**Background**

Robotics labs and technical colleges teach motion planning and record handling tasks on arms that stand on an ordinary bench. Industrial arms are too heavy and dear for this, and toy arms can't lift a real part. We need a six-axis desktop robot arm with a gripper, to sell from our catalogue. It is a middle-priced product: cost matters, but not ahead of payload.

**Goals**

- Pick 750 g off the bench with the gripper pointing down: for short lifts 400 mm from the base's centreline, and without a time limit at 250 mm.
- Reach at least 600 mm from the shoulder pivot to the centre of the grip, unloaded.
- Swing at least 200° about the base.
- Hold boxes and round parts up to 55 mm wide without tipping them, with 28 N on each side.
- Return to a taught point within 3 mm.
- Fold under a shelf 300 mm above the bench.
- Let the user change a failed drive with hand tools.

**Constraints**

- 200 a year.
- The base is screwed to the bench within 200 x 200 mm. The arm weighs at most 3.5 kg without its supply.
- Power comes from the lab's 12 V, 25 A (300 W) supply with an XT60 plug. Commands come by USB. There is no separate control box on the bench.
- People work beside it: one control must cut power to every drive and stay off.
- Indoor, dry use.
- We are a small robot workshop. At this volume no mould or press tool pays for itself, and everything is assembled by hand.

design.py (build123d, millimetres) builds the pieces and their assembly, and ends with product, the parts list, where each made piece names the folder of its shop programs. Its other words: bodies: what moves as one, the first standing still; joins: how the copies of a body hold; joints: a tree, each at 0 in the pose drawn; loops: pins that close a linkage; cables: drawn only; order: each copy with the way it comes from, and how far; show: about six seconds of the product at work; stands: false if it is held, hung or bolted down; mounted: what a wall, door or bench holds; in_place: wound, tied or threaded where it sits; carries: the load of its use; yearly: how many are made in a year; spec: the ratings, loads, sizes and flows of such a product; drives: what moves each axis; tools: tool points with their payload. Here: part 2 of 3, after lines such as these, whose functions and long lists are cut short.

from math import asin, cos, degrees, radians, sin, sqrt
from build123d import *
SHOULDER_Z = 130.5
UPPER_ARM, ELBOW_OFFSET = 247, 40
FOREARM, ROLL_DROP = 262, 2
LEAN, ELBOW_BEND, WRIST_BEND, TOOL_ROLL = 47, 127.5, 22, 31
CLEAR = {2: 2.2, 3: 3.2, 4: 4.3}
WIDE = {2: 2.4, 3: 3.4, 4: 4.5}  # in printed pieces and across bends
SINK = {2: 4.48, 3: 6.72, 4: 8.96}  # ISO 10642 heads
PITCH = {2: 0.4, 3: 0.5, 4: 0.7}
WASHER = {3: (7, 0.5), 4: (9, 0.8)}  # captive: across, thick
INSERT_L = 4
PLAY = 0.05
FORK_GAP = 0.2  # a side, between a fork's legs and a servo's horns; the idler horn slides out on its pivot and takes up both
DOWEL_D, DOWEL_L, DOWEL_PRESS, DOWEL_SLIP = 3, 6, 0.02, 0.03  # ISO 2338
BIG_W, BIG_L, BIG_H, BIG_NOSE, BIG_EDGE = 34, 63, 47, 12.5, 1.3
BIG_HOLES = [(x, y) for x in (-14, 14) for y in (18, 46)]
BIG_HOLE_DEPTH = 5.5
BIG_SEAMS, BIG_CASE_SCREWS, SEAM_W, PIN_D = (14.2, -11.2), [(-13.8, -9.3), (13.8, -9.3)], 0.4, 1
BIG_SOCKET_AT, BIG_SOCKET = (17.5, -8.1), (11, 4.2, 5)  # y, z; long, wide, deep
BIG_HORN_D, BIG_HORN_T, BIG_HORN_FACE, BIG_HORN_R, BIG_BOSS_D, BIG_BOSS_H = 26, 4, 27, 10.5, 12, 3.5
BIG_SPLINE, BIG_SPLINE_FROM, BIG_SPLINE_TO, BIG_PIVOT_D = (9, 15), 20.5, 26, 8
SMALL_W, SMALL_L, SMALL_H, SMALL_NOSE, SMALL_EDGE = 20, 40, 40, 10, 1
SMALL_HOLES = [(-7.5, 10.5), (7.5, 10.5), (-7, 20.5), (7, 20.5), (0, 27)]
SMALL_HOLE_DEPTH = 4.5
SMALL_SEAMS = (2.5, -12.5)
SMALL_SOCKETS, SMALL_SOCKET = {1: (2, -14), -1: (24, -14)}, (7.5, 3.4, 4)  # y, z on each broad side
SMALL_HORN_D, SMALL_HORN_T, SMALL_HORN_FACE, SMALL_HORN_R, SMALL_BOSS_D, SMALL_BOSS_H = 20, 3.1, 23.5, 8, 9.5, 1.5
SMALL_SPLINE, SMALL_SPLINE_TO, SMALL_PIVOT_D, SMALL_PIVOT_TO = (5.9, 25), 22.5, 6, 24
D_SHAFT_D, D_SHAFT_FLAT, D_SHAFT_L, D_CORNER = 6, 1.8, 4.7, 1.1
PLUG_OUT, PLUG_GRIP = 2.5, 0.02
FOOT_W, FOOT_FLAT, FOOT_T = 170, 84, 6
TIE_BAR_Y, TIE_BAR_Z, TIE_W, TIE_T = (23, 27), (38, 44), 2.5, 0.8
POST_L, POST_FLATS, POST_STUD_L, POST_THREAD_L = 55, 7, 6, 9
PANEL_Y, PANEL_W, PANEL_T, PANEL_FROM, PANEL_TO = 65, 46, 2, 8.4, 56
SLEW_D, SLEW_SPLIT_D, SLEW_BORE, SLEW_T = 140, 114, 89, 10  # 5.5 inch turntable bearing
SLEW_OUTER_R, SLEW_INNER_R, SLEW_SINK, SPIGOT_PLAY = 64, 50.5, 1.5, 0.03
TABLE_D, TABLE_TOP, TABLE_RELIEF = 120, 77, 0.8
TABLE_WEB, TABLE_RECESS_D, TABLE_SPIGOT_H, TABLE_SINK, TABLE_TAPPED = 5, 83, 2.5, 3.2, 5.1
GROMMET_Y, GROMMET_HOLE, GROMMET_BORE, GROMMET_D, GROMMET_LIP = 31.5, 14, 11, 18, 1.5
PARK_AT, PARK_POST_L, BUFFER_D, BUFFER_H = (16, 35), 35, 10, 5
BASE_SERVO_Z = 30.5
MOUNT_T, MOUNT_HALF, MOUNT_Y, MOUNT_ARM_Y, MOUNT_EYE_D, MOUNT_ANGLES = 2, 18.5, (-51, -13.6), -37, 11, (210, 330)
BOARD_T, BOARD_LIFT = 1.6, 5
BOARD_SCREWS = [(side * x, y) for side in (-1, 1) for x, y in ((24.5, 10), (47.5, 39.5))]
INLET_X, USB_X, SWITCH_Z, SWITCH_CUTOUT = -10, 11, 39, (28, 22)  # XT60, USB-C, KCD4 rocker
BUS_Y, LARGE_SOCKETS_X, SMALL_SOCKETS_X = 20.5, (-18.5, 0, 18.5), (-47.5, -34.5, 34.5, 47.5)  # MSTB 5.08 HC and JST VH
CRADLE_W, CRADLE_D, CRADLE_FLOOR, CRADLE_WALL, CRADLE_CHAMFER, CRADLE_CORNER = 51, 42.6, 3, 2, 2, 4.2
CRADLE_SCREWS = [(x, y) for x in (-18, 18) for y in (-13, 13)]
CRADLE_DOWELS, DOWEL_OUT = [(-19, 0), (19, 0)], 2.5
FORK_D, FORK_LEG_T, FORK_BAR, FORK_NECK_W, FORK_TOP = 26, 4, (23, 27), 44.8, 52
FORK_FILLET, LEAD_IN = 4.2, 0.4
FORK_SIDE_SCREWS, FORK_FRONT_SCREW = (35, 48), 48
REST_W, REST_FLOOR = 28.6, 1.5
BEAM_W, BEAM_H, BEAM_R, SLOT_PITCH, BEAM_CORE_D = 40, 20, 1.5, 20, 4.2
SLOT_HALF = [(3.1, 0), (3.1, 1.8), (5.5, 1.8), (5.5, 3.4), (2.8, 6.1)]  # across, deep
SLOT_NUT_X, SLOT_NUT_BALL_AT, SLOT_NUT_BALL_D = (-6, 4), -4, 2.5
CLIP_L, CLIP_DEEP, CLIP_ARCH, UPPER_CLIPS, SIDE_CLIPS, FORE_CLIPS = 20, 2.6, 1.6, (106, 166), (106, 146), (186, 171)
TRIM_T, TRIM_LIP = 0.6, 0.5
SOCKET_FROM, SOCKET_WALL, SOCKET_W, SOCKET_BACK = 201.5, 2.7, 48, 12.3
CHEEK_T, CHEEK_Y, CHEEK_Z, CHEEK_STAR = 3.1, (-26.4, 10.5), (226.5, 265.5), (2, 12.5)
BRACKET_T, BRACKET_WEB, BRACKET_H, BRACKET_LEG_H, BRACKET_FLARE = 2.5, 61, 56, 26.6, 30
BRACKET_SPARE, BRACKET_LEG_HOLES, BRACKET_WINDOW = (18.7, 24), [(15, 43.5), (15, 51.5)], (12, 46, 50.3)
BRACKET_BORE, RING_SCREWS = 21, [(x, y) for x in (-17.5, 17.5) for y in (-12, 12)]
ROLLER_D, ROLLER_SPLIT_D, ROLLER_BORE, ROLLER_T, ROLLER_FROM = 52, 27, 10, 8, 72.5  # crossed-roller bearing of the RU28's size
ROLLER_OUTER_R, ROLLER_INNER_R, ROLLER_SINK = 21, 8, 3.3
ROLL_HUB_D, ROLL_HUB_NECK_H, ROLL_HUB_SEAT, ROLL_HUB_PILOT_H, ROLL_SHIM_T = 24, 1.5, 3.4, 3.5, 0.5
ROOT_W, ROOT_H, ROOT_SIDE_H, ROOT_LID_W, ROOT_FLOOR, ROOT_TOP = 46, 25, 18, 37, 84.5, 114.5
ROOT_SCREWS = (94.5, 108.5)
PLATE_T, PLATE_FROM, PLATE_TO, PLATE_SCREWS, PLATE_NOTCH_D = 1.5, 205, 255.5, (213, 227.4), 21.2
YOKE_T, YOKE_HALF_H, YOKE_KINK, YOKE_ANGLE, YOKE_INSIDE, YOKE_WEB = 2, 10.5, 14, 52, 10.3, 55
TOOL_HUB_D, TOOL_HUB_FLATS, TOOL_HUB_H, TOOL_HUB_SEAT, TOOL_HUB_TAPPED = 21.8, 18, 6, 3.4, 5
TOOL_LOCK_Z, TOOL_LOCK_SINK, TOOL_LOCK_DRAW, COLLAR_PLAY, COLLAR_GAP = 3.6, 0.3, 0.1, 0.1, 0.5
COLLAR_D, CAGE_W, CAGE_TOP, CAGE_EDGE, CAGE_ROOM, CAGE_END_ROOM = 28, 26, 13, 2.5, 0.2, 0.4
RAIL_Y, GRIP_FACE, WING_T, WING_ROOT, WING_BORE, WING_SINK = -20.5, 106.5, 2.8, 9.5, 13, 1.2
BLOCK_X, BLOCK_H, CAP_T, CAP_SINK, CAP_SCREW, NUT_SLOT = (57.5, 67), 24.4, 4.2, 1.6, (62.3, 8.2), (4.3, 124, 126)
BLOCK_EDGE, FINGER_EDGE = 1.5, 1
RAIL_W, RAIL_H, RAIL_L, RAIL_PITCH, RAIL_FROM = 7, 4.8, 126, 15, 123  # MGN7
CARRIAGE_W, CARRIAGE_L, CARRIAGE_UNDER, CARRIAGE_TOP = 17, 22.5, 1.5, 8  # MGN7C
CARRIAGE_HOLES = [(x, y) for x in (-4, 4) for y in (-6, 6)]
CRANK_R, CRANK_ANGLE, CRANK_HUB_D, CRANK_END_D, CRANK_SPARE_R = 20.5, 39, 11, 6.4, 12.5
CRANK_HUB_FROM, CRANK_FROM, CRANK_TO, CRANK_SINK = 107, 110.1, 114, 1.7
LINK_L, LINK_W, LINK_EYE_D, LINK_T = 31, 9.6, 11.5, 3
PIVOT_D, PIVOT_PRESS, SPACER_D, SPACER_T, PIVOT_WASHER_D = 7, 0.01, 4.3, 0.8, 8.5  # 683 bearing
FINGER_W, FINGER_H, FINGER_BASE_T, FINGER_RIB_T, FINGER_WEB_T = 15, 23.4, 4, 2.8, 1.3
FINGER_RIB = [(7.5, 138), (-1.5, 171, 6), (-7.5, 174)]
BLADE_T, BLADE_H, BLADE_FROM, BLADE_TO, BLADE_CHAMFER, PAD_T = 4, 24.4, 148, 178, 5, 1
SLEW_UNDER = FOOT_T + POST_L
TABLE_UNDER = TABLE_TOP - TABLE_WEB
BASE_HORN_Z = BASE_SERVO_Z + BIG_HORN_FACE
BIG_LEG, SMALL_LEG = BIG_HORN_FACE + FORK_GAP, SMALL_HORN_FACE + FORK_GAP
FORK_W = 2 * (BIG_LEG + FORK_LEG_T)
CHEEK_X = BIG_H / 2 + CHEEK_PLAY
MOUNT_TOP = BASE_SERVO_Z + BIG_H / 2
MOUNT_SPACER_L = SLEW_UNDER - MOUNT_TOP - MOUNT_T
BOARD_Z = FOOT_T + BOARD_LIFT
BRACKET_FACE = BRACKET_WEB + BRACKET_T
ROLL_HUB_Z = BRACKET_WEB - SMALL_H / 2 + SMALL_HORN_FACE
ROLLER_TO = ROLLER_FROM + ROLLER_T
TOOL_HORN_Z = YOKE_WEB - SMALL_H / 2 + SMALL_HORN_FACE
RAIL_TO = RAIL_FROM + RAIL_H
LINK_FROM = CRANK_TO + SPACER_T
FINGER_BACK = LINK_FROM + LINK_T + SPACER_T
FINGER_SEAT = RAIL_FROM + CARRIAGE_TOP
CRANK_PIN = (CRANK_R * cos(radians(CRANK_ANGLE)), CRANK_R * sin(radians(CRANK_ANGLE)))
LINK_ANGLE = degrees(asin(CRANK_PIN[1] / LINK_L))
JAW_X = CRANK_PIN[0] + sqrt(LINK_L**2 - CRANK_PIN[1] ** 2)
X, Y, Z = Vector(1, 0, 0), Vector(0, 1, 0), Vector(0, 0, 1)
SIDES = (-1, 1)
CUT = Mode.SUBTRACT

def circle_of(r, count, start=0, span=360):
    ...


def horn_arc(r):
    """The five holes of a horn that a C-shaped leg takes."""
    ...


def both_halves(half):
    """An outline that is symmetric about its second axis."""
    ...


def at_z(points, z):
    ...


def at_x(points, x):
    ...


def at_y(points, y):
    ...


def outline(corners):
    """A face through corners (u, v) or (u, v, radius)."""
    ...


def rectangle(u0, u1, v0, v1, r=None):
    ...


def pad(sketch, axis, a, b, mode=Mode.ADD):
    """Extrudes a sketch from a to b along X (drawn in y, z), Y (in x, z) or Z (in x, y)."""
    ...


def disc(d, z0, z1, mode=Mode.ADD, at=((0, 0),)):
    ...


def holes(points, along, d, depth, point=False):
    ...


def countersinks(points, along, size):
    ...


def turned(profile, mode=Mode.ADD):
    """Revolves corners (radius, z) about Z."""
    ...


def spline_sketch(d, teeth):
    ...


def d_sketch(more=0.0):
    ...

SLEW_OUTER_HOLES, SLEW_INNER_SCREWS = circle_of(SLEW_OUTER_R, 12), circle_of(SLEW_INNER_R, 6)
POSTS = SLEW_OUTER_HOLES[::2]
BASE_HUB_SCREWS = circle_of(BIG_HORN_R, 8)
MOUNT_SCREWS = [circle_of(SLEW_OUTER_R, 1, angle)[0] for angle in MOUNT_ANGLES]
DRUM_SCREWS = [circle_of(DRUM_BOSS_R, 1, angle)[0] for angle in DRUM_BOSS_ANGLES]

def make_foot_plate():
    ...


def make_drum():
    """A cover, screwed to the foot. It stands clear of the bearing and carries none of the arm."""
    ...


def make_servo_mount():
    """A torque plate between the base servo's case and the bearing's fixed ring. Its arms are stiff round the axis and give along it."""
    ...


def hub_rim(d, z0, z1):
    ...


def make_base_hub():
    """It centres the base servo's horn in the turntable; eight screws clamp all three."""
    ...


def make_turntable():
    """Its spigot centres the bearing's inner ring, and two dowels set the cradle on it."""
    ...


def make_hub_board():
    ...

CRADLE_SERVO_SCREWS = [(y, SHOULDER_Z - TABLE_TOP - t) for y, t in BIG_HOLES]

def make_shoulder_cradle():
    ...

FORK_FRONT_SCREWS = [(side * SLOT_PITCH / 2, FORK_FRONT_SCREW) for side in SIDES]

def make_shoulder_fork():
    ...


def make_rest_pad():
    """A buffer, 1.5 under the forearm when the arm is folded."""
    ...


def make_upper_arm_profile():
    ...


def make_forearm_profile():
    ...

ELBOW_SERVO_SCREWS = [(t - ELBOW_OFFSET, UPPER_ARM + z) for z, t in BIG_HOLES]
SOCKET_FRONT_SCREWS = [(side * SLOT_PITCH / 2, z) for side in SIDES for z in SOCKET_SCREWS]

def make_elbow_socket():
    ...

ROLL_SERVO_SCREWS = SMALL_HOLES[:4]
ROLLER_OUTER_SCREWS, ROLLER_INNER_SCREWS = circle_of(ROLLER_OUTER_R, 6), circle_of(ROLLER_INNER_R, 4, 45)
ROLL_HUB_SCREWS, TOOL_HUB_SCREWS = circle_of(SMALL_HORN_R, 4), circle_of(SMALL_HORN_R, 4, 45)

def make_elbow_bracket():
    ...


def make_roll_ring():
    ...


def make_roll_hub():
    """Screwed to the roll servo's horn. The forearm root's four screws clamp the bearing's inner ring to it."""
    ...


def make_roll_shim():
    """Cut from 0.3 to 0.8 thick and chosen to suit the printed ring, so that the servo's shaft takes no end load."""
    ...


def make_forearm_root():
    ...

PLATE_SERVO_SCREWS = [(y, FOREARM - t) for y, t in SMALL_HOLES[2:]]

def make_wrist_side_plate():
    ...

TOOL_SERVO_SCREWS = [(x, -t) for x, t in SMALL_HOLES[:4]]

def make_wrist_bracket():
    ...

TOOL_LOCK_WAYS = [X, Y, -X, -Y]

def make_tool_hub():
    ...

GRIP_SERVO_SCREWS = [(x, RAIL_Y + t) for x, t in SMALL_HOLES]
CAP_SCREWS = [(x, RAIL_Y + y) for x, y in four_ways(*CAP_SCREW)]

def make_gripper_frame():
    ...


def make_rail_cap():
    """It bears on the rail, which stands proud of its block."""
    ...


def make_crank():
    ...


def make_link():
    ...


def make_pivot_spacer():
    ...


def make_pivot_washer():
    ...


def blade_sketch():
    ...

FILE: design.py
def make_finger():
    """Drawn over its carriage's middle; it grips toward -x."""
    w, h, base = FINGER_W / 2, FINGER_H / 2, FINGER_SEAT + FINGER_BASE_T
    with BuildPart() as p:
        # a loop round carriage and rail, whose back carries the link's pivot
        pad(outline(both_halves([(5.5, FINGER_BACK), (h, RAIL_FROM, FINGER_EDGE), (h, base)])), X, -w, w)
        pad(rectangle(-CARRIAGE_W / 2 - 0.3, CARRIAGE_W / 2 + 0.3, RAIL_FROM + CARRIAGE_UNDER - 0.4, FINGER_SEAT), X, -w, w, CUT)
        pad(rectangle(-RAIL_W / 2 - 0.5, RAIL_W / 2 + 0.5, RAIL_FROM - 0.4, FINGER_SEAT), X, -w, w, CUT)
        holes([(0, 0, FINGER_BACK)], Z, 4, RAIL_FROM - FINGER_BACK)
        # three ribs behind the blade
        for y in (FINGER_RIB_T / 2 - h, 0, h - FINGER_RIB_T / 2):
            pad(outline([(-w, base), (w, base), *FINGER_RIB]), Y, y - FINGER_RIB_T / 2, y + FINGER_RIB_T / 2)
        pad(rectangle(-h, h, base, BLADE_TO - BLADE_CHAMFER), X, -w, FINGER_WEB_T - w)
        pad(blade_sketch(), X, -w - BLADE_T, -w)
        holes(at_z(CARRIAGE_HOLES, base), -Z, WIDE[2], FINGER_BASE_T)
    return p.part


def make_pad():
    with BuildPart() as p:
        pad(blade_sketch(), Z, 0, PAD_T)
    return p.part


# ================================================================ bought units
def plug_sketch(long, wide, more=0.0):
    """A three-pin plug, keyed by two cut corners."""
    a, b = long / 2 + more, wide / 2 + more
    with BuildSketch() as s:
        add(outline(both_halves([(a, -b), (a, b - 1), (a - 1, b)])))
        with GridLocations(long / 3.2, 1, 3, 1):
            Rectangle(PIN_D, PIN_D, mode=CUT)
    return s.sketch


def servo_case(w, long, h, nose, edge, seams, screws, size, depth, sockets, socket):
    """What both sizes of servo share: three shells, tapped faces and a socket in each broad side."""
    with BuildPart() as p:
        with BuildSketch(Plane.XY.offset(-h / 2)) as shell:
            with Locations((0, long / 2 - nose)):
                Rectangle(w, long)
            chamfer(shell.vertices(), edge * 0.6)
        extrude(amount=h)
        chamfer([e for e in p.edges().filter_by(Axis.Y) if abs(e.center().Z) > h / 2 - 0.01], edge)
        for z in seams:
            with BuildSketch(Plane.XY.offset(z - SEAM_W / 2)):
                with Locations((0, long / 2 - nose)):
                    Rectangle(w + 1, long + 1)
                    RectangleRounded(w - 2 * SEAM_W, long - 2 * SEAM_W, edge * 1.5, mode=CUT)
            extrude(amount=SEAM_W, mode=CUT)
        for side in SIDES:
            holes(at_z(screws, side * h / 2), Z * -side, size, depth)
            pad(Pos(*sockets[side]) * plug_sketch(*socket[:2]), X, side * w / 2, side * (w / 2 - socket[2]), CUT)
    return p.part


def make_large_servo_case():
    with BuildPart() as p:
        add(servo_case(BIG_W, BIG_L, BIG_H, BIG_NOSE, BIG_EDGE, BIG_SEAMS, BIG_HOLES, 3, BIG_HOLE_DEPTH, dict.fromkeys(SIDES, BIG_SOCKET_AT), BIG_SOCKET))
        for side in SIDES:
            disc(BIG_HORN_D + 1, side * (BIG_HORN_FACE - BIG_HORN_T - 0.7), side * BIG_H / 2, CUT)
            disc(BIG_BOSS_D + 1, side * (BIG_SPLINE_FROM - 0.3), side * BIG_H / 2, CUT)
        holes(at_z(BIG_CASE_SCREWS, BIG_H / 2), -Z, 3.4, 2)
        disc(10, 2, BIG_SPLINE_FROM, CUT)
        disc(BIG_PIVOT_D - PLAY, -BIG_SPLINE_FROM + 1, -BIG_SPLINE_TO)
    return p.part


def make_large_servo_output():
    with BuildPart() as p:
        disc(10 - PLAY, 2 + PLAY, BIG_SPLINE_FROM)
        pad(spline_sketch(*BIG_SPLINE), Z, BIG_SPLINE_FROM, BIG_SPLINE_TO)
        holes([(0, 0, BIG_SPLINE_TO)], -Z, 3, 6)
    return p.part


def large_horn(socket):
    with BuildPart() as p:
        disc(BIG_HORN_D, BIG_HORN_FACE - BIG_HORN_T, BIG_HORN_FACE)
        chamfer(p.edges().filter_by(GeomType.CIRCLE), LEAD_IN)
        disc(BIG_BOSS_D - PLAY, BIG_SPLINE_FROM, BIG_HORN_FACE + BIG_BOSS_H)
        pad(socket, Z, BIG_SPLINE_FROM, BIG_SPLINE_TO, CUT)
        disc(CLEAR[3], BIG_SPLINE_FROM, BIG_HORN_FACE + BIG_BOSS_H, CUT)
        disc(5.8, BIG_HORN_FACE + BIG_BOSS_H - 3, BIG_HORN_FACE + BIG_BOSS_H, CUT)
        disc(3, BIG_HORN_FACE - BIG_HORN_T, BIG_HORN_FACE, CUT, at=circle_of(BIG_HORN_R, 8))
    return p.part


def round_sketch(d):
    with BuildSketch() as s:
        Circle(d / 2)
    return s.sketch


def make_large_horn():
    return large_horn(spline_sketch(*BIG_SPLINE))


def make_large_idler_horn():
    return large_horn(round_sketch(BIG_PIVOT_D))


def small_case(pivot):
    with BuildPart() as p:
        add(servo_case(SMALL_W, SMALL_L, SMALL_H, SMALL_NOSE, SMALL_EDGE, SMALL_SEAMS, SMALL_HOLES, 2, SMALL_HOLE_DEPTH, SMALL_SOCKETS, SMALL_SOCKET))
        # four cooling notches on each edge of the middle shell
        for x in (-SMALL_W / 2, SMALL_W / 2):
            for y in (-SMALL_NOSE, SMALL_L - SMALL_NOSE):
                with Locations(*[(x, y, -0.5 - 2.6 * k) for k in range(4)]):
                    Box(10, 10, 0.9, mode=CUT)
        with Locations((0, SMALL_L / 2 - SMALL_NOSE, -4.4)):
            Box(SMALL_W - 1.2, SMALL_L - 1.2, 10)
        disc(7, 5, SMALL_H / 2, CUT)
        if pivot:
            disc(SMALL_PIVOT_D - PLAY, -SMALL_H / 2, -SMALL_PIVOT_TO)
    return p.part


def make_small_servo_case():
    return small_case(False)


def make_wrist_servo_case():
    return small_case(True)


def make_small_servo_output():
    with BuildPart() as p:
        disc(7 - PLAY, 5 + PLAY, SMALL_H / 2)
        pad(spline_sketch(*SMALL_SPLINE), Z, SMALL_H / 2, SMALL_SPLINE_TO)
        holes([(0, 0, SMALL_SPLINE_TO)], -Z, 3, 6.5)
    return p.part


def make_gripper_servo_output():
    with BuildPart() as p:
        disc(7 - PLAY, 5 + PLAY, SMALL_H / 2)
        pad(d_sketch(-0.02), Z, SMALL_H / 2, SMALL_H / 2 + D_SHAFT_L)
        holes([(0, 0, SMALL_H / 2 + D_SHAFT_L)], -Z, 3, 6.5)
    return p.part


def small_horn(socket, socket_to, sunk):
    top = SMALL_HORN_FACE + SMALL_BOSS_H
    with BuildPart() as p:
        disc(SMALL_HORN_D, SMALL_HORN_FACE - SMALL_HORN_T, SMALL_HORN_FACE)
        chamfer(p.edges().filter_by(GeomType.CIRCLE), 0.3)
        disc(SMALL_BOSS_D - PLAY, SMALL_HORN_FACE, top)
        pad(socket, Z, SMALL_H / 2, socket_to, CUT)
        disc(CLEAR[3], SMALL_H / 2, top, CUT)
        if sunk:
            disc(5.9, top - 1.7, top, CUT)
        disc(2, SMALL_H / 2, SMALL_HORN_FACE, CUT, at=circle_of(SMALL_HORN_R, 8))
    return p.part


def make_small_horn():
    return small_horn(spline_sketch(*SMALL_SPLINE), SMALL_SPLINE_TO, True)


def make_small_idler_horn():
    return small_horn(round_sketch(SMALL_PIVOT_D), SMALL_PIVOT_TO, False)


def make_plug(long, wide, deep):
    with BuildPart() as p:
        pad(plug_sketch(long, wide, PLUG_GRIP), X, -deep, PLUG_OUT)
        pad(rectangle(-long / 2 + 0.5, long / 2 - 0.5, -PIN_D, PIN_D), X, 0.5, PLUG_OUT)
    return p.part


def make_turntable_outer_ring():
    with BuildPart() as p:
        turned([(SLEW_SPLIT_D / 2, 0), (SLEW_D / 2 - 0.5, 0), (SLEW_D / 2, 0.5), (SLEW_D / 2, SLEW_T - 0.5), (SLEW_D / 2 - 0.5, SLEW_T), (SLEW_SPLIT_D / 2, SLEW_T)])
        holes(at_z(SLEW_OUTER_HOLES, 0), Z, 4, SLEW_T - 1.2)
    return p.part


def make_turntable_inner_ring():
    with BuildPart() as p:
        turned([(SLEW_BORE / 2, 0), (SLEW_SPLIT_D / 2 - PLAY, 0), (SLEW_SPLIT_D / 2 - PLAY, SLEW_T), (SLEW_BORE / 2 + 0.5, SLEW_T), (SLEW_BORE / 2, SLEW_T - 0.5)])
        holes(at_z(SLEW_INNER_SCREWS, 0), Z, WIDE[3], SLEW_T)
        holes(at_z(SLEW_INNER_SCREWS, 0), Z, SINK[3], SLEW_SINK)
        countersinks(at_z(SLEW_INNER_SCREWS, SLEW_SINK), Z, 3)
    return p.part


def make_roll_bearing_outer_ring():
    with BuildPart() as p:
        turned([(ROLLER_SPLIT_D / 2, 0), *hub_rim(ROLLER_D, 0, ROLLER_T), (ROLLER_SPLIT_D / 2, ROLLER_T)])
        holes(at_z(ROLLER_OUTER_SCREWS, 0), Z, WIDE[3], ROLLER_T)
        holes(at_z(ROLLER_OUTER_SCREWS, ROLLER_T), -Z, 6.5, ROLLER_SINK)
    return p.part


def make_roll_bearing_inner_ring():
    with BuildPart() as p:
        disc(ROLLER_SPLIT_D - 2 * PLAY, 0, ROLLER_T)
        disc(ROLLER_BORE, 0, ROLLER_T, CUT)
        holes(at_z(ROLLER_INNER_SCREWS, 0), Z, WIDE[3], ROLLER_T)
    return p.part


def make_pivot_inner_ring():
    with BuildPart() as p:
        turned([(1.5, 0), (SPACER_D / 2, 0), (SPACER_D / 2, LINK_T), (1.5, LINK_T)])
    return p.part


def make_pivot_outer_ring():
    with BuildPart() as p:
        turned([(SPACER_D / 2 + 0.02, 0.3), (2.9, 0.3), (2.9, 0), (PIVOT_D / 2, 0), (PIVOT_D / 2, LINK_T), (2.9, LINK_T), (2.9, LINK_T - 0.3), (SPACER_D / 2 + 0.02, LINK_T - 0.3)])
    return p.part


def rail_sketch(more=0.0):
    w = RAIL_W / 2 + more
    return outline(both_halves([(w, -more), (w, RAIL_H - 1.9), (w - 0.6, RAIL_H - 1.3), (w, RAIL_H - 0.7), (w, RAIL_H + more)]))


def make_rail():
    spots = [(RAIL_PITCH * k, 0) for k in range(-4, 5)]
    with BuildPart() as p:
        pad(rail_sketch(), X, -RAIL_L / 2, RAIL_L / 2)
        holes(at_z(spots, RAIL_H), -Z, 2.4, RAIL_H)
        holes(at_z(spots, RAIL_H), -Z, 4.2, 2.3)
    return p.part


def make_carriage():
    with BuildPart() as p:
        pad(rectangle(-CARRIAGE_W / 2, CARRIAGE_W / 2, CARRIAGE_UNDER, CARRIAGE_TOP - 0.3), X, -CARRIAGE_L / 2, CARRIAGE_L / 2)
        pad(rectangle(-CARRIAGE_W / 2, CARRIAGE_W / 2, CARRIAGE_UNDER, CARRIAGE_TOP), X, -6.75, 6.75)
        pad(rail_sketch(0.03), X, -CARRIAGE_L, CARRIAGE_L, CUT)
        holes(at_z(CARRIAGE_HOLES, CARRIAGE_TOP), -Z, 2, 2.6)
    return p.part


def make_stop_switch():
    """KCD4 rocker: the panel's face at z = 0, the body behind it."""
    w, h = SWITCH_CUTOUT[0] / 2 - 0.1, SWITCH_CUTOUT[1] / 2 - 0.1
    with BuildPart() as p:
        pad(rectangle(-w, w, -h, h), Z, -16, 0)
        pad(rectangle(-w - 1.6, w + 1.6, -h - 1.6, h + 1.6, 1), Z, 0, 2)
        pad(outline([(-10, 2), (10, 2), (10, 5.5), (0, 3.2), (-10, 3)]), Y, -8, 8)
        for side in SIDES:
            pad(rectangle(side * 5 - 0.4, side * 5 + 0.4, -3.15, 3.15), Z, -24, -16)
            pad(outline([(side * w, -PANEL_T), (side * (w + 0.7), -PANEL_T), (side * w, -9)]), Y, -4, 4)
    return p.part


# ================================================================ standard parts
def shank(d, length):
    tip = 0.6 * PITCH[d]
    return [(0, -length), (d / 2 - tip, -length), (d / 2, tip - length)]


def hex_socket(across, top, depth):
    with BuildSketch() as s:
        RegularPolygon(across / 2, 6, major_radius=False)
    pad(s.sketch, Z, top - depth, top, CUT)


def make_pan_screw(d, length, washer=False):
    """ISO 7045; with a captive washer, the origin is under the washer."""
    head, high, lift = {2: 2, 3: 2.8, 4: 4}[d], 0.8 * d, WASHER[d][1] if washer else 0
    seat = [(d / 2, 0), (WASHER[d][0] / 2, 0), (WASHER[d][0] / 2, lift), (head, lift)] if washer else [(d / 2, 0), (head, 0)]
    with BuildPart() as p:
        turned([*shank(d, length - lift), *seat, (head, lift + high, high * 0.55), (0, lift + high)])
        for axis in (X, Y):
            pad(outline(both_halves([(0.12 * d, lift + high * 0.35), (0.48 * d, lift + high)])), axis, -0.11 * d, 0.11 * d, CUT)
    return p.part


def make_cap_screw(d, length):
    """ISO 4762"""
    head, key = {2: (1.9, 1.5), 3: (2.75, 2.5)}[d]
    with BuildPart() as p:
        turned([*shank(d, length), (d / 2, 0), (head, 0), (head, 0.9 * d), (head - 0.1 * d, d), (0, d)])
        hex_socket(key, d, 0.55 * d)
    return p.part


def make_countersunk_screw(d, length):
    """ISO 10642"""
    with BuildPart() as p:
        turned([*shank(d, length), (d / 2, (d - SINK[d]) / 2), (SINK[d] / 2, 0), (0, 0)])
        hex_socket({2: 1.3, 3: 2, 4: 2.5}[d], 0, 0.44 * d)
    return p.part


def make_button_screw(length):
    """ISO 7380, M3"""
    with BuildPart() as p:
        turned([*shank(3, length), (1.5, 0), (2.85, 0), (2.85, 0.25), (2.3, 1.2, 2), (1.3, 1.65), (0, 1.65)])
        hex_socket(2, 1.65, 1)
    return p.part


def make_insert():
    """Heat-set, M3"""
    with BuildPart() as p:
        disc(4, -INSERT_L, 0)
        disc(3, -INSERT_L, 0, CUT)
    return p.part


def make_post(length):
    """Hexagon standoff M4, male and female; the origin is its shoulder."""
    with BuildPart() as p:
        with BuildSketch():
            RegularPolygon(POST_FLATS / 2, 6, major_radius=False)
        extrude(amount=length)
        turned([*shank(4, POST_STUD_L), (2, 0), (0, 0)])
        disc(4, length - POST_THREAD_L, length, CUT)
    return p.part


def make_park_buffer():
    """The fork settles on it, 1 degree past the shoulder's rear limit, when the folded arm is switched off."""
    with BuildPart() as p:
        turned([*shank(4, POST_STUD_L), (2, 0), (BUFFER_D / 2, 0), (BUFFER_D / 2, BUFFER_H, 1), (0, BUFFER_H)])
    return p.part


def make_dowel():
    """ISO 2338"""
    with BuildPart() as p:
        turned([(0, 0), *hub_rim(DOWEL_D, 0, DOWEL_L), (0, DOWEL_L)])
    return p.part


def make_nut():
    with BuildPart() as p:
        with BuildSketch():
            RegularPolygon(2, 6, major_radius=False)
            Circle(1, mode=CUT)
        extrude(amount=1.6)
    return p.part


def make_slot_nut():
    """For slot 6: the profile's face at z = 0, the slot along x. A sprung ball presses on the slot's floor and keeps it where it is put."""
    lip, floor = SLOT_HALF[1][1], SLOT_HALF[-1][1]
    with BuildPart() as p:
        pad(outline(both_halves([(2.9, -0.8), (2.9, -lip), (4.8, -lip), (4.8, -3.2), (2.9, -5.2)])), X, *SLOT_NUT_X)
        with Locations((SLOT_NUT_BALL_AT, 0, SLOT_NUT_BALL_D / 2 - floor)):
            Sphere(SLOT_NUT_BALL_D / 2)
        disc(3, -6, 0, CUT)
    return p.part


def make_lead_clip():
    """A rubber strip for slot 6, which shuts the leads in: the profile's face at z = 0, the slot along x."""
    neck, lip = SLOT_HALF[1]
    with BuildPart() as p:
        pad(outline(both_halves([(neck + 0.8, 0.6), (neck + 0.8, 0), (neck, 0), (neck, -lip), (neck + 0.6, -lip), (neck - 0.5, -CLIP_DEEP), (0, -CLIP_ARCH)])), X, -CLIP_L / 2, CLIP_L / 2)
    return p.part


def edge_trim(u0, u1, v0, v1, t):
    """Rubber channel round the edge of a window in sheet that lies from z = 0 to t."""
    grown = lambda more, r: rectangle(u0 - more, u1 + more, v0 - more, v1 + more, r)
    with BuildPart() as p:
        pad(grown(0, 0.5), Z, 0, t)
        pad(grown(TRIM_LIP, 1), Z, -TRIM_T, 0)
        pad(grown(TRIM_LIP, 1), Z, t, t + TRIM_T)
        pad(grown(-TRIM_T, 0.5), Z, -TRIM_T, t + TRIM_T, CUT)
    return p.part


def make_elbow_edge_trim():
    return edge_trim(-BRACKET_WINDOW[0] / 2, BRACKET_WINDOW[0] / 2, *BRACKET_WINDOW[1:], BRACKET_T)


def make_grommet():
    """Slit, so that it goes round the six leads and grips them in the turntable."""
    hole, rim, bore, top = GROMMET_HOLE / 2, GROMMET_D / 2, GROMMET_BORE / 2, TABLE_WEB + GROMMET_LIP
    with BuildPart() as p:
        turned([(bore, -GROMMET_LIP, 1), (rim, -GROMMET_LIP, 1), (rim, 0), (hole, 0), (hole, TABLE_WEB), (rim, TABLE_WEB), (rim, top, 1), (bore, top, 1)])
    return p.part


def make_cable_tie():
    (y0, y1), (z0, z1) = TIE_BAR_Y, TIE_BAR_Z
    with BuildPart() as p:
        pad(rectangle(y0 - TIE_T, y1 + TIE_T, z0 - TIE_T, z1 + TIE_T, 1 + TIE_T), X, -TIE_W / 2, TIE_W / 2)
        pad(rectangle(y1, y1 + 3.5, z0 + 1, z1 - 1), X, -TIE_W, TIE_W)
        pad(rectangle(y0, y1, z0, z1, 1), X, -TIE_W, TIE_W, CUT)
    return p.part


def make_spacer(d, size, length):
    with BuildPart() as p:
        disc(d, 0, length)
        disc(CLEAR[size], 0, length, CUT)
    return p.part


# ================================================================ where the links stand
def facing(at, out, x_dir=None):
    return Plane(at, x_dir=x_dir, z_dir=out).location


BASE = Location()
UPPER = Pos(FORK_GAP, 0, SHOULDER_Z) * Rot(-LEAN, 0, 0)
ELBOW = UPPER * Pos(FORK_GAP, -ELBOW_OFFSET, UPPER_ARM) * Rot(ELBOW_BEND, 0, 0)
FORE = ELBOW * Pos(0, -ROLL_DROP, 0)
WRIST = FORE * Pos(FORK_GAP, 0, FOREARM) * Rot(WRIST_BEND, 0, 0)
HAND = WRIST * Rot(0, 0, TOOL_ROLL)
RAIL = HAND * Pos(0, RAIL_Y, 0)
CRANK = RAIL * Rot(0, 0, CRANK_ANGLE)
JAWS = [RAIL * Rot(0, 0, turn) * Pos(JAW_X, 0, 0) for turn in (0, 180)]

LINKS = [RAIL * Rot(0, 0, turn) * Pos(*CRANK_PIN, LINK_FROM) * Rot(0, 0, -LINK_ANGLE) for turn in (0, 180)]
PIVOTS = [link * Pos(x, 0, 0) for link in LINKS for x in (0, LINK_L)]

# each servo's case, and its output, which is clocked to the link that it drives
LARGE_CASES = [Pos(0, 0, BASE_SERVO_Z) * Rot(0, 0, 180), facing((0, 0, SHOULDER_Z), -X, Y), UPPER * facing((0, -ELBOW_OFFSET, UPPER_ARM), -X, Z)]
LARGE_OUTPUTS = [LARGE_CASES[0], UPPER * facing((-FORK_GAP, 0, 0), -X, Y), ELBOW * facing((-FORK_GAP, 0, 0), -X, Y)]
ROLL_CASE = FORE * Pos(0, 0, BRACKET_WEB - SMALL_H / 2)
WRIST_CASE = FORE * facing((0, 0, FOREARM), -X, Y)
TOOL_CASE = WRIST * Pos(0, 0, YOKE_WEB - SMALL_H / 2) * Rot(0, 0, 180)
GRIP_CASE = RAIL * Pos(0, 0, GRIP_FACE - SMALL_H / 2)
SMALL_OUTPUTS = [ROLL_CASE, WRIST * facing((-FORK_GAP, 0, 0), -X, Y), HAND * Pos(0, 0, YOKE_WEB - SMALL_H / 2)]
OVER = Rot(180, 0, 0)
IDLER = OVER * Pos(0, 0, 2 * FORK_GAP)


def socket_mouth(case, side, w, at):
    return case * Pos(side * w / 2, *at) * Rot(0, 0, 90 - 90 * side)


LARGE_PLUGS = [socket_mouth(case, side, BIG_W, BIG_SOCKET_AT) for case, side in zip(LARGE_CASES, (1, 1, -1))]
SMALL_PLUGS = [socket_mouth(case, side, SMALL_W, SMALL_SOCKETS[side]) for case, side in ((ROLL_CASE, 1), (WRIST_CASE, 1), (TOOL_CASE, -1), (GRIP_CASE, 1))]


def seats(frame, points, out, x_dir=None):
    return [frame * facing(p, out, x_dir) for p in points]


def side_seats(frame, points, half, x_dir=None):
    """The same seats (y, z) on the left and on the right."""
    return [seat for side in SIDES for seat in seats(frame, at_x(points, side * half), X * side, x_dir)]


def on_centre(values):
    return [(0, z) for z in values]


# name of the set: piece, body, places
SETS = {
    "base servo screws": ("Washer screw M3x6", "base", seats(LARGE_CASES[0], at_z(BIG_HOLES, BIG_H / 2 + MOUNT_T), Z)),
    "mount spacers": ("Mount spacer", "base", seats(BASE, at_z(MOUNT_SCREWS, SLEW_UNDER), -Z)),
    "mount screws": ("Washer screw M4x14", "base", seats(BASE, at_z(MOUNT_SCREWS, MOUNT_TOP), -Z)),
    "drum inserts": ("Insert M3", "base", seats(BASE, at_z(DRUM_SCREWS, FOOT_T), -Z)),
    "drum screws": ("Countersunk screw M3x10", "base", seats(BASE, at_z(DRUM_SCREWS, 0), -Z)),
    "ties": ("Cable tie", "base", [Pos(x, 0, 0) for x in LARGE_SOCKETS_X[1:] + SMALL_SOCKETS_X]),
    "board spacers": ("Board spacer", "base", seats(BASE, at_z(BOARD_SCREWS, FOOT_T), Z)),
    "board screws": ("Cap screw M3x12", "base", seats(BASE, at_z(BOARD_SCREWS, BOARD_Z + BOARD_T), Z)),
    "post screws": ("Countersunk screw M4x12", "base", seats(BASE, at_z(POSTS, 0), -Z)),
    "posts": ("Post", "base", seats(BASE, at_z(POSTS, SLEW_UNDER), -Z)),
    "inner ring screws": ("Countersunk screw M3x12", "turret", seats(BASE, at_z(SLEW_INNER_SCREWS, SLEW_UNDER + SLEW_SINK), -Z)),
    "base centre screw": ("Cap screw M3x6", "turret", seats(LARGE_OUTPUTS[0], [(0, 0, BIG_HORN_FACE + BIG_BOSS_H - 3)], Z)),
    "base hub screws": ("Cap screw M3x20", "turret", seats(BASE, at_z(BASE_HUB_SCREWS, TABLE_TOP - TABLE_SINK), Z)),
    "cradle dowels": ("Dowel", "turret", seats(BASE, at_z(CRADLE_DOWELS, TABLE_TOP + DOWEL_OUT - DOWEL_L), Z)),
    "park post": ("Park post", "turret", seats(BASE, at_z([PARK_AT], TABLE_TOP), Z)),
    "park buffer": ("Park buffer", "turret", seats(BASE, at_z([PARK_AT], TABLE_TOP + PARK_POST_L), Z)),
    "cradle screws": ("Countersunk screw M3x8", "turret", seats(BASE, at_z(CRADLE_SCREWS, TABLE_TOP + CRADLE_FLOOR), Z)),
    "shoulder servo screws": ("Washer screw M3x6", "turret", side_seats(Pos(0, 0, TABLE_TOP), CRADLE_SERVO_SCREWS, CRADLE_W / 2)),
    "shoulder centre screw": ("Cap screw M3x6", "upper arm", seats(LARGE_OUTPUTS[1], [(0, 0, BIG_HORN_FACE + BIG_BOSS_H - 3)], Z)),
    "shoulder horn screws": ("Pan screw M3x8", "upper arm", side_seats(UPPER, horn_arc(BIG_HORN_R), FORK_W / 2)),
    "fork side nuts": ("Slot nut", "upper arm", side_seats(UPPER, on_centre(FORK_SIDE_SCREWS), BEAM_W / 2, Z)),
    "fork side screws": ("Washer screw M3x8", "upper arm", side_seats(UPPER, on_centre(FORK_SIDE_SCREWS), FORK_NECK_W / 2)),
    "fork front nuts": ("Slot nut", "upper arm", seats(UPPER, at_y(FORK_FRONT_SCREWS, -BEAM_H / 2), -Y, Z)),
    "fork front screws": ("Washer screw M3x10", "upper arm", seats(UPPER, at_y(FORK_FRONT_SCREWS, -FORK_D / 2 - REST_FLOOR), -Y)),
    "socket nuts": ("Slot nut", "upper arm", seats(UPPER, at_y(SOCKET_FRONT_SCREWS, -BEAM_H / 2), -Y, Z)),
    "socket screws": ("Washer screw M3x8", "upper arm", seats(UPPER, at_y(SOCKET_FRONT_SCREWS, -BEAM_H / 2 - SOCKET_WALL), -Y)),
    "upper clips": ("Lead clip", "upper arm", seats(UPPER, [(side * SLOT_PITCH / 2, BEAM_H / 2, z) for side in SIDES for z in UPPER_CLIPS], Y, Z)
                    + seats(UPPER, [(BEAM_W / 2, 0, z) for z in SIDE_CLIPS], X, Z)),
    "elbow servo screws": ("Washer screw M3x8", "upper arm", side_seats(UPPER, ELBOW_SERVO_SCREWS, CHEEK_X + CHEEK_T)),
    "elbow centre screw": ("Cap screw M3x6", "elbow", seats(LARGE_OUTPUTS[2], [(0, 0, BIG_HORN_FACE + BIG_BOSS_H - 3)], Z)),
    "elbow horn screws": ("Pan screw M3x6", "elbow", side_seats(ELBOW, horn_arc(BIG_HORN_R), BIG_LEG + BRACKET_T)),
    "roll servo screws": ("Pan screw M2x6", "elbow", seats(FORE, at_z(ROLL_SERVO_SCREWS, BRACKET_FACE), Z)),
    "ring back inserts": ("Insert M3", "elbow", seats(FORE, at_z(RING_SCREWS, BRACKET_FACE), -Z)),
    "ring screws": ("Washer screw M3x8", "elbow", seats(FORE, at_z(RING_SCREWS, BRACKET_WEB), -Z)),
    "ring front inserts": ("Insert M3", "elbow", seats(FORE, at_z(ROLLER_OUTER_SCREWS, ROLLER_FROM), Z)),
    "roll bearing screws": ("Cap screw M3x10", "elbow", seats(FORE, at_z(ROLLER_OUTER_SCREWS, ROLLER_TO - ROLLER_SINK), Z)),
    "roll centre screw": ("Button screw M3x6", "forearm", seats(SMALL_OUTPUTS[0], [(0, 0, SMALL_HORN_FACE + SMALL_BOSS_H - 1.7)], Z)),
    "roll hub screws": ("Cap screw M2x6", "forearm", seats(FORE, at_z(ROLL_HUB_SCREWS, ROLL_HUB_Z + ROLL_HUB_SEAT), Z)),
    "root floor screws": ("Countersunk screw M3x18", "forearm", seats(FORE, at_z(ROLLER_INNER_SCREWS, ROOT_FLOOR), Z)),
    "root nuts": ("Slot nut", "forearm", side_seats(FORE, on_centre(ROOT_SCREWS), BEAM_W / 2, Z)),
    "root screws": ("Washer screw M3x8", "forearm", side_seats(FORE, on_centre(ROOT_SCREWS), ROOT_W / 2)),
    "plate nuts": ("Slot nut", "forearm", side_seats(FORE, on_centre(PLATE_SCREWS), BEAM_W / 2, Z)),
    "plate screws": ("Washer screw M3x6", "forearm", side_seats(FORE, on_centre(PLATE_SCREWS), BEAM_W / 2 + PLATE_T)),
    "fore clips": ("Lead clip", "forearm", seats(FORE, [(SLOT_PITCH / 2, BEAM_H / 2, FORE_CLIPS[0])], Y, Z) + seats(FORE, [(BEAM_W / 2, 0, FORE_CLIPS[1])], X, Z)),
    "wrist servo screws": ("Black pan screw M2x5", "forearm", side_seats(FORE, PLATE_SERVO_SCREWS, BEAM_W / 2 + PLATE_T)),
    "wrist centre screw": ("Button screw M3x6", "wrist", seats(SMALL_OUTPUTS[1], [(0, 0, SMALL_HORN_FACE + SMALL_BOSS_H - 1.7)], Z)),
    "wrist horn screws": ("Pan screw M2x5", "wrist", side_seats(WRIST, horn_arc(SMALL_HORN_R), SMALL_LEG + YOKE_T)),
    "tool servo screws": ("Pan screw M2x6", "wrist", seats(WRIST, at_z(TOOL_SERVO_SCREWS, YOKE_WEB + YOKE_T), Z)),
    "tool centre screw": ("Button screw M3x6", "hand", seats(SMALL_OUTPUTS[2], [(0, 0, SMALL_HORN_FACE + SMALL_BOSS_H - 1.7)], Z)),
    "tool hub screws": ("Cap screw M2x6", "hand", seats(HAND, at_z(TOOL_HUB_SCREWS, TOOL_HORN_Z + TOOL_HUB_SEAT), Z)),
    "collar screws": ("Countersunk screw M2x8", "hand", [HAND * facing(way * (COLLAR_D / 2 - TOOL_LOCK_SINK + TOOL_LOCK_DRAW) + Z * (TOOL_HORN_Z + TOOL_LOCK_Z), way) for way in TOOL_LOCK_WAYS]),
    "gripper servo screws": ("Pan screw M2x5", "hand", seats(HAND, at_z(GRIP_SERVO_SCREWS, GRIP_FACE + WING_T - WING_SINK), Z)),
    "cap nuts": ("Nut M2", "hand", seats(HAND, at_z(CAP_SCREWS, NUT_SLOT[2] - 1.6), Z, Y)),
    "cap screws": ("Pan screw M2x8", "hand", seats(HAND, at_z(CAP_SCREWS, RAIL_TO + CAP_T - CAP_SINK), Z)),
    "crank centre screw": ("Button screw M3x6", "crank", seats(CRANK, [(0, 0, CRANK_TO - CRANK_SINK)], Z)),
    "crank spacers": ("Pivot spacer", "crank", [pivot * Pos(0, 0, -SPACER_T) for pivot in PIVOTS[::2]]),
    "crank washers": ("Pivot washer", "crank", [pivot * Pos(0, 0, LINK_T) for pivot in PIVOTS[::2]]),
    "crank pivot screws": ("Cap screw M3x8", "crank", [pivot * Pos(0, 0, LINK_T + SPACER_T) for pivot in PIVOTS[::2]]),
}
for hand, jaw, pivot in zip(("right", "left"), JAWS, PIVOTS[1::2]):
    SETS |= {
        f"{hand} finger screws": ("Pan screw M2x6", f"{hand} jaw", seats(jaw, at_z(CARRIAGE_HOLES, FINGER_SEAT + FINGER_BASE_T), Z)),
        f"{hand} finger insert": ("Insert M3", f"{hand} jaw", seats(jaw, [(0, 0, FINGER_BACK)], -Z)),
        f"{hand} inner spacer": ("Pivot spacer", f"{hand} jaw", [pivot * Pos(0, 0, LINK_T + SPACER_T) * OVER]),
        f"{hand} outer spacer": ("Pivot spacer", f"{hand} jaw", [pivot * OVER]),
        f"{hand} pivot screw": ("Button screw M3x8", f"{hand} jaw", [pivot * Pos(0, 0, -SPACER_T) * OVER]),
    }


def placed(piece, shape):
    return [place * shape for name, _, places in SETS.values() if name == piece for place in places]


def copies(key):
    """The names of a set's copies."""
    piece, _, places = SETS[key]
    before = sum(len(SETS[k][2]) for k in list(SETS)[: list(SETS).index(key)] if SETS[k][0] == piece)
    return [f"{piece}-{before + n + 1}" for n in range(len(places))]


def each(places, shape):
    return [place * shape for place in places]


if __name__ == "__main__":
    assembly = Compound(children=[
        BASE * make_foot_plate(),  # Foot plate-1
        BASE * make_drum(),  # Drum-1
        BASE * make_servo_mount(),  # Servo mount-1
        Pos(0, 0, BOARD_Z) * make_hub_board(),  # Hub board-1
        facing((0, PANEL_Y, SWITCH_Z), Y, X) * make_stop_switch(),  # Stop switch-1
        Pos(0, 0, SLEW_UNDER) * make_turntable_outer_ring(),  # Turntable bearing outer ring-1
        Pos(0, 0, SLEW_UNDER) * make_turntable_inner_ring(),  # Turntable bearing inner ring-1
        Pos(0, 0, BASE_HORN_Z) * make_base_hub(),  # Base hub-1
        BASE * make_turntable(),  # Turntable-1
        Pos(0, 0, TABLE_TOP) * make_shoulder_cradle(),  # Shoulder cradle-1
        UPPER * make_shoulder_fork(),  # Shoulder fork-1
        UPPER * make_rest_pad(),  # Rest pad-1
        UPPER * Pos(0, 0, FORK_BAR[1]) * make_upper_arm_profile(),  # Upper arm profile-1
        UPPER * make_elbow_socket(),  # Elbow socket-1
        ELBOW * make_elbow_bracket(),  # Elbow bracket-1
        FORE * make_roll_ring(),  # Roll ring-1
        FORE * Pos(0, 0, ROLLER_FROM) * make_roll_bearing_outer_ring(),  # Roll bearing outer ring-1
        FORE * Pos(0, 0, ROLLER_FROM) * make_roll_bearing_inner_ring(),  # Roll bearing inner ring-1
        FORE * Pos(0, 0, ROLL_HUB_Z) * make_roll_hub(),  # Roll hub-1
        FORE * Pos(0, 0, ROLLER_FROM - ROLL_SHIM_T) * make_roll_shim(),  # Roll shim-1
        FORE * make_forearm_root(),  # Forearm root-1
        FORE * Pos(0, 0, ROOT_FLOOR) * make_forearm_profile(),  # Forearm profile-1
        *each([FORE * facing((side * BEAM_W / 2, 0, FOREARM), X * side, Y * side) for side in SIDES], make_wrist_side_plate()),  # Wrist side plate
        WRIST * make_wrist_bracket(),  # Wrist bracket-1
        HAND * Pos(0, 0, TOOL_HORN_Z) * make_tool_hub(),  # Tool hub-1
        HAND * make_gripper_frame(),  # Gripper frame-1
        *each([RAIL * Rot(0, 0, turn) * Pos(CAP_SCREW[0], 0, RAIL_TO) for turn in (0, 180)], make_rail_cap()),  # Rail cap
        RAIL * Pos(0, 0, RAIL_FROM) * make_rail(),  # Rail-1
        *each([jaw * Pos(0, 0, RAIL_FROM) for jaw in JAWS], make_carriage()),  # Carriage
        CRANK * make_crank(),  # Crank-1
        *each(LINKS, make_link()),  # Link
        *each(PIVOTS, make_pivot_outer_ring()),  # Pivot bearing outer ring
        *each(PIVOTS, make_pivot_inner_ring()),  # Pivot bearing inner ring
        *each(JAWS, make_finger()),  # Finger
        *each([jaw * facing((-FINGER_W / 2 - BLADE_T, 0, 0), -X, -Y) for jaw in JAWS], make_pad()),  # Pad
        *each(LARGE_CASES, make_large_servo_case()),  # Large servo case
        *each(LARGE_OUTPUTS, make_large_servo_output()),  # Large servo output
        *each(LARGE_OUTPUTS, make_large_horn()),  # Large horn
        *each([output * IDLER for output in LARGE_OUTPUTS[1:]], make_large_idler_horn()),  # Large idler horn
        *each([ROLL_CASE, TOOL_CASE], make_small_servo_case()),  # Small servo case
        *each(SMALL_OUTPUTS[::2], make_small_servo_output()),  # Small servo output
        WRIST_CASE * make_wrist_servo_case(),  # Wrist servo case-1
        SMALL_OUTPUTS[1] * make_small_servo_output(),  # Wrist servo output-1
        *each([*SMALL_OUTPUTS[1:], SMALL_OUTPUTS[0]], make_small_horn()),  # Small horn
        SMALL_OUTPUTS[1] * IDLER * make_small_idler_horn(),  # Small idler horn-1
        GRIP_CASE * make_small_servo_case(),  # Gripper servo case-1
        GRIP_CASE * Rot(0, 0, CRANK_ANGLE) * make_gripper_servo_output(),  # Gripper servo output-1
        *each(LARGE_PLUGS, make_plug(*BIG_SOCKET)),  # Large plug
        *each(SMALL_PLUGS, make_plug(*SMALL_SOCKET)),  # Small plug
        *placed("Washer screw M3x6", make_pan_screw(3, 6, washer=True)),  # Washer screw M3x6
        *placed("Washer screw M3x8", make_pan_screw(3, 8, washer=True)),  # Washer screw M3x8
        *placed("Washer screw M3x10", make_pan_screw(3, 10, washer=True)),  # Washer screw M3x10
        *placed("Washer screw M4x14", make_pan_screw(4, 14, washer=True)),  # Washer screw M4x14
        *placed("Pan screw M3x6", make_pan_screw(3, 6)),  # Pan screw M3x6
        *placed("Pan screw M3x8", make_pan_screw(3, 8)),  # Pan screw M3x8
        *placed("Pan screw M2x5", make_pan_screw(2, 5)),  # Pan screw M2x5
        *placed("Black pan screw M2x5", make_pan_screw(2, 5)),  # Black pan screw M2x5
        *placed("Pan screw M2x6", make_pan_screw(2, 6)),  # Pan screw M2x6
        *placed("Pan screw M2x8", make_pan_screw(2, 8)),  # Pan screw M2x8
        *placed("Cap screw M2x6", make_cap_screw(2, 6)),  # Cap screw M2x6
        *placed("Cap screw M3x6", make_cap_screw(3, 6)),  # Cap screw M3x6
        *placed("Cap screw M3x8", make_cap_screw(3, 8)),  # Cap screw M3x8
        *placed("Cap screw M3x10", make_cap_screw(3, 10)),  # Cap screw M3x10
        *placed("Cap screw M3x12", make_cap_screw(3, 12)),  # Cap screw M3x12
        *placed("Cap screw M3x20", make_cap_screw(3, 20)),  # Cap screw M3x20
        *placed("Countersunk screw M2x8", make_countersunk_screw(2, 8)),  # Countersunk screw M2x8
        *placed("Countersunk screw M3x8", make_countersunk_screw(3, 8)),  # Countersunk screw M3x8
        *placed("Countersunk screw M3x10", make_countersunk_screw(3, 10)),  # Countersunk screw M3x10
        *placed("Countersunk screw M3x12", make_countersunk_screw(3, 12)),  # Countersunk screw M3x12
        *placed("Countersunk screw M3x18", make_countersunk_screw(3, 18)),  # Countersunk screw M3x18
        *placed("Countersunk screw M4x12", make_countersunk_screw(4, 12)),  # Countersunk screw M4x12
        *placed("Button screw M3x6", make_button_screw(6)),  # Button screw M3x6
        *placed("Button screw M3x8", make_button_screw(8)),  # Button screw M3x8
        *placed("Insert M3", make_insert()),  # Insert M3
        *placed("Post", make_post(POST_L)),  # Post
        *placed("Park post", make_post(PARK_POST_L)),  # Park post
        *placed("Park buffer", make_park_buffer()),  # Park buffer
        *placed("Dowel", make_dowel()),  # Dowel
        *placed("Nut M2", make_nut()),  # Nut M2
        *placed("Slot nut", make_slot_nut()),  # Slot nut
        *placed("Lead clip", make_lead_clip()),  # Lead clip
        ELBOW * facing((BIG_LEG, 0, 0), X, Y) * make_elbow_edge_trim(),  # Elbow edge trim-1
        Pos(0, GROMMET_Y, TABLE_UNDER) * make_grommet(),  # Grommet-1
        *placed("Cable tie", make_cable_tie()),  # Cable tie
        *placed("Board spacer", make_spacer(6, 3, BOARD_LIFT)),  # Board spacer
        *placed("Mount spacer", make_spacer(9, 4, MOUNT_SPACER_L)),  # Mount spacer
        *placed("Pivot spacer", make_pivot_spacer()),  # Pivot spacer
        *placed("Pivot washer", make_pivot_washer()),  # Pivot washer
    ])


# ================================================================ the product
def point(frame, at=(0, 0, 0)):
    return [round(v, 3) for v in (frame * Pos(*at)).position]


def way(frame, along):
    return [round(v, 6) for v in (frame * Pos(*along)).position - frame.position]


def made(name, material, finish):
    return {name: {"folder": name.lower().replace(" ", "_"), "material": material, "finish": finish}}


def tapped(points, z0, z1, d):
    return [{"male": False, "d": d, "pitch": PITCH[d], "from": [x, y, z0], "to": [x, y, z1]} for x, y in points]


def case_threads(points, h, depth, d):
    return [t for side in SIDES for t in tapped(points, side * h / 2, side * (h / 2 - depth), d)]


def unit(name, finish, material, grams, threads=()):
    return {"bought": name, "finish": finish, "material": material, "grams": grams, "threads": list(threads)}


def put(names, frame, along, travel):
    return {"put": [names] if isinstance(names, str) else names, "from": way(frame, along), "travel": travel}


def fit(*keys, travel=25):
    """The copies of each set come along their own axes; those that come the same way share a step."""
    steps = []
    for key in keys:
        ways = {}
        for name, place in zip(copies(key), SETS[key][2]):
            ways.setdefault(tuple(round(v, 5) + 0.0 for v in way(place, Z)), []).append(name)
        steps += [{"put": names, "from": list(along), "travel": travel} for along, names in ways.items()]
    return steps


def group(name, *steps):
    return {"group": name, "steps": list(steps)}


def first(*names):
    return {"put": list(names)}


def slide_in(key, frame, along, travel, pick=slice(None)):
    return put(copies(key)[pick], frame, along, travel)


def large_servo(n, name):
    frame = LARGE_OUTPUTS[n - 1]
    return [first(f"Large servo case-{n}", f"Large servo output-{n}"), put(f"Large horn-{n}", frame, Z, 12), *fit(f"{name} centre screw"), put(f"Large idler horn-{n - 1}", frame, -Z, 12)]


def finger_steps(n, hand):
    jaw = JAWS[n - 1]
    bearings = [put([f"Pivot bearing outer ring-{k}", f"Pivot bearing inner ring-{k}"], jaw, Z, 8) for k in (2 * n - 1, 2 * n)]
    return [group(f"{hand} link", first(f"Link-{n}"), *bearings),
            group(f"{hand} finger", first(f"Finger-{n}"), put(f"Pad-{n}", jaw, -X, 8), *fit(f"{hand} finger insert", f"{hand} inner spacer", travel=10),
                  put(f"@{hand} link", jaw, -Z, 10), *fit(f"{hand} outer spacer", f"{hand} pivot screw", travel=12))]


def hinge(name, on, moves, frame, at, axis, limits=None):
    return {"name": name, "type": "hinge", "on": on, "moves": moves, "at": point(frame, at), "axis": way(frame, axis), **({"range": limits} if limits else {})}


BLACK, MATT, GREY, BRIGHT, STEEL = "#27272a anodised", "#38383a anodised", "#38383a plastic", "aluminium", "stainless steel"
AL_PLATE, AL_HARD, AL_SHEET, AL_PROFILE = "aluminium 6061-T6", "aluminium 7075-T6", "aluminium 5052-H32", "aluminium 6063-T6"
LARGE_SERVO = "bus servo RX18-U100H-M, 12 V, 13 A stall, brushless, 392:1, 12-bit absolute encoder"
SMALL_SERVO = "bus servo RX8-U50H-M, 12 V, 5.5 A stall, brushless, 387:1, 12-bit absolute encoder"
WRIST_SERVO = SMALL_SERVO + ", with rear pivot"
GRIPPER_SERVO = "bus servo RX8-U51H-M with D-shaft, 12 V, 5.5 A stall, brushless, 387:1, 12-bit absolute encoder"
SLEW = f"aluminium turntable ball bearing {SLEW_D} x {SLEW_BORE} x {SLEW_T}, twelve M4 in the outer ring and six sunk holes in the inner"
ROLLER, GUIDE = "crossed roller bearing 10 x 52 x 8, through holes in both rings", "linear guide MGN7, rail 126 with two MGN7C carriages"
SMALL_CASE_THREADS = case_threads(SMALL_HOLES, SMALL_H, SMALL_HOLE_DEPTH, 2)
SMALL_SHAFT_THREAD = tapped([(0, 0)], SMALL_SPLINE_TO, SMALL_SPLINE_TO - 6.5, 3)
BIG_HORN_THREADS = tapped(circle_of(BIG_HORN_R, 8), BIG_HORN_FACE, BIG_HORN_FACE - BIG_HORN_T, 3)
SMALL_HORN_THREADS = tapped(circle_of(SMALL_HORN_R, 8), SMALL_HORN_FACE, SMALL_HORN_FACE - SMALL_HORN_T, 2)
STANDARDS = {"Pan screw": "ISO7045", "Black pan screw": "ISO7045", "Cap screw": "ISO4762", "Countersunk screw": "ISO10642", "Button screw": "ISO7380"}
SCREWS = {name: {"bought": f"{STANDARDS[kind]} {size}", "finish": "blackened steel" if kind == "Black pan screw" or name in ("Cap screw M2x6", "Button screw M3x6") else STEEL}
          for name, _, _ in SETS.values() for kind, _, size in [name.rpartition(" ")] if kind in STANDARDS}
SCREWS |= {f"Washer screw M{d}x{length}": unit(f"cross-recess pan head screw M{d}x{length} with captive washer", STEEL, "stainless steel 304", grams,
                                              [{"male": True, "d": d, "pitch": PITCH[d], "from": [0, 0, 0], "to": [0, 0, WASHER[d][1] - length]}])
           for d, length, grams in ((3, 6, 0.8), (3, 8, 0.9), (3, 10, 1), (4, 14, 2.3))}
STUD_THREAD = {"male": True, "d": 4, "pitch": PITCH[4], "from": [0, 0, 0], "to": [0, 0, -POST_STUD_L]}
STANDOFFS = {name: unit(f"hexagon standoff M4 x {length} + {POST_STUD_L}, male and female", BRIGHT, AL_PLATE, grams, [STUD_THREAD, *tapped([(0, 0)], length, length - POST_THREAD_L, 4)])
             for name, length, grams in (("Post", POST_L, 6), ("Park post", PARK_POST_L, 4))}

BODIES = {
    "base": ["Foot plate-1"],
    "turret": ["Turntable-1", "Turntable bearing inner ring-1", "Base hub-1", "Large servo output-1", "Large horn-1", "Shoulder cradle-1", "Large servo case-2", "Large plug-2", "Grommet-1"],
    "upper arm": ["Shoulder fork-1", "Large servo output-2", "Large horn-2", "Large idler horn-1", "Rest pad-1", "Upper arm profile-1", "Elbow socket-1", "Large servo case-3", "Large plug-3"],
    "elbow": ["Elbow bracket-1", "Large servo output-3", "Large horn-3", "Large idler horn-2", "Small servo case-1", "Small plug-1", "Roll ring-1", "Roll bearing outer ring-1", "Elbow edge trim-1"],
    "forearm": ["Forearm root-1", "Small servo output-1", "Small horn-3", "Roll hub-1", "Roll shim-1", "Roll bearing inner ring-1", "Forearm profile-1", "Wrist side plate-1", "Wrist side plate-2",
                "Wrist servo case-1", "Small plug-2"],
    "wrist": ["Wrist bracket-1", "Wrist servo output-1", "Small horn-1", "Small idler horn-1", "Small servo case-2", "Small plug-3"],
    "hand": ["Gripper frame-1", "Small servo output-2", "Small horn-2", "Tool hub-1", "Gripper servo case-1", "Small plug-4", "Rail-1", "Rail cap-1", "Rail cap-2"],
    "crank": ["Crank-1", "Gripper servo output-1", "Pivot bearing inner ring-1", "Pivot bearing inner ring-3"],
    "right link": ["Link-1", "Pivot bearing outer ring-1", "Pivot bearing outer ring-2"],
    "left link": ["Link-2", "Pivot bearing outer ring-3", "Pivot bearing outer ring-4"],
    "right jaw": ["Finger-1", "Pad-1", "Carriage-1", "Pivot bearing inner ring-2"],
    "left jaw": ["Finger-2", "Pad-2", "Carriage-2", "Pivot bearing inner ring-4"],
}
for key, (_, body, _) in SETS.items():
    BODIES[body] += copies(key)

GRIP_RANGE = [-4, 180 - 2 * CRANK_ANGLE]  # from 66 open to the pads pressed together
# "rated" is the servos' continuous maximum and "peak" their stall; the speeds hold at their nameplate 3.14 and 0.88 N m
# The tool roll's servo stores a torque limit of 2.26 N m, which keeps the wrist bracket below its yield.
LARGE_DRIVE, SMALL_DRIVE = {"rated": 4.9, "peak": 9.8, "speed": 210, "brake": False}, {"rated": 2.26, "peak": 4.9, "speed": 312, "brake": False}
# The crank gains on the jaws as they shut, so the gripper's torque is limited by their opening: [mm, N m], never over 40 N a jaw.
# At the fingertips that is 2.4 N m on a carriage that bears 2.84. The servo stores the lowest value, and the controller raises it move by move.
GRIP_LIMIT = [[0, 0.45], [5, 0.8], [10, 1.1], [16, 1.4], [22, 1.6], [60, 1.6], [66, 1.4]]

AXES = ("base", "shoulder", "elbow", "forearm roll", "wrist pitch", "tool roll", "gripper")


def move(seconds, *values):
    return {"move": dict(zip(AXES, values)), "seconds": seconds}


# ---------------------------------------------------------------- leads
LARGE_LEAD, SMALL_LEAD, SWITCH_LEAD = 4, 3, 3
PLUG_H, IN_SLOT = {LARGE_LEAD: 21, SMALL_LEAD: 16.5}, {LARGE_LEAD: 4.05, SMALL_LEAD: 4.2}  # the board's plugs; a lead's depth in a profile
PAIR, LARGE_PAIR = SMALL_LEAD / 2 + 0.02, LARGE_LEAD / 2 + 0.05  # half the pitch of two leads side by side

ON_WRIST_SERVO = (SMALL_W + SMALL_LEAD) / 2 + 0.2
BOARD_TOP, ELBOW_WINDOW_Z = BOARD_Z + BOARD_T, sum(BRACKET_WINDOW[1:]) / 2


def run(body, frame, *stations):
    """Stations (x, y, z, direction) in a link's frame."""
    return [[body, point(frame, s[:3]), way(frame, Vector(s[3]).normalized())] for s in stations]
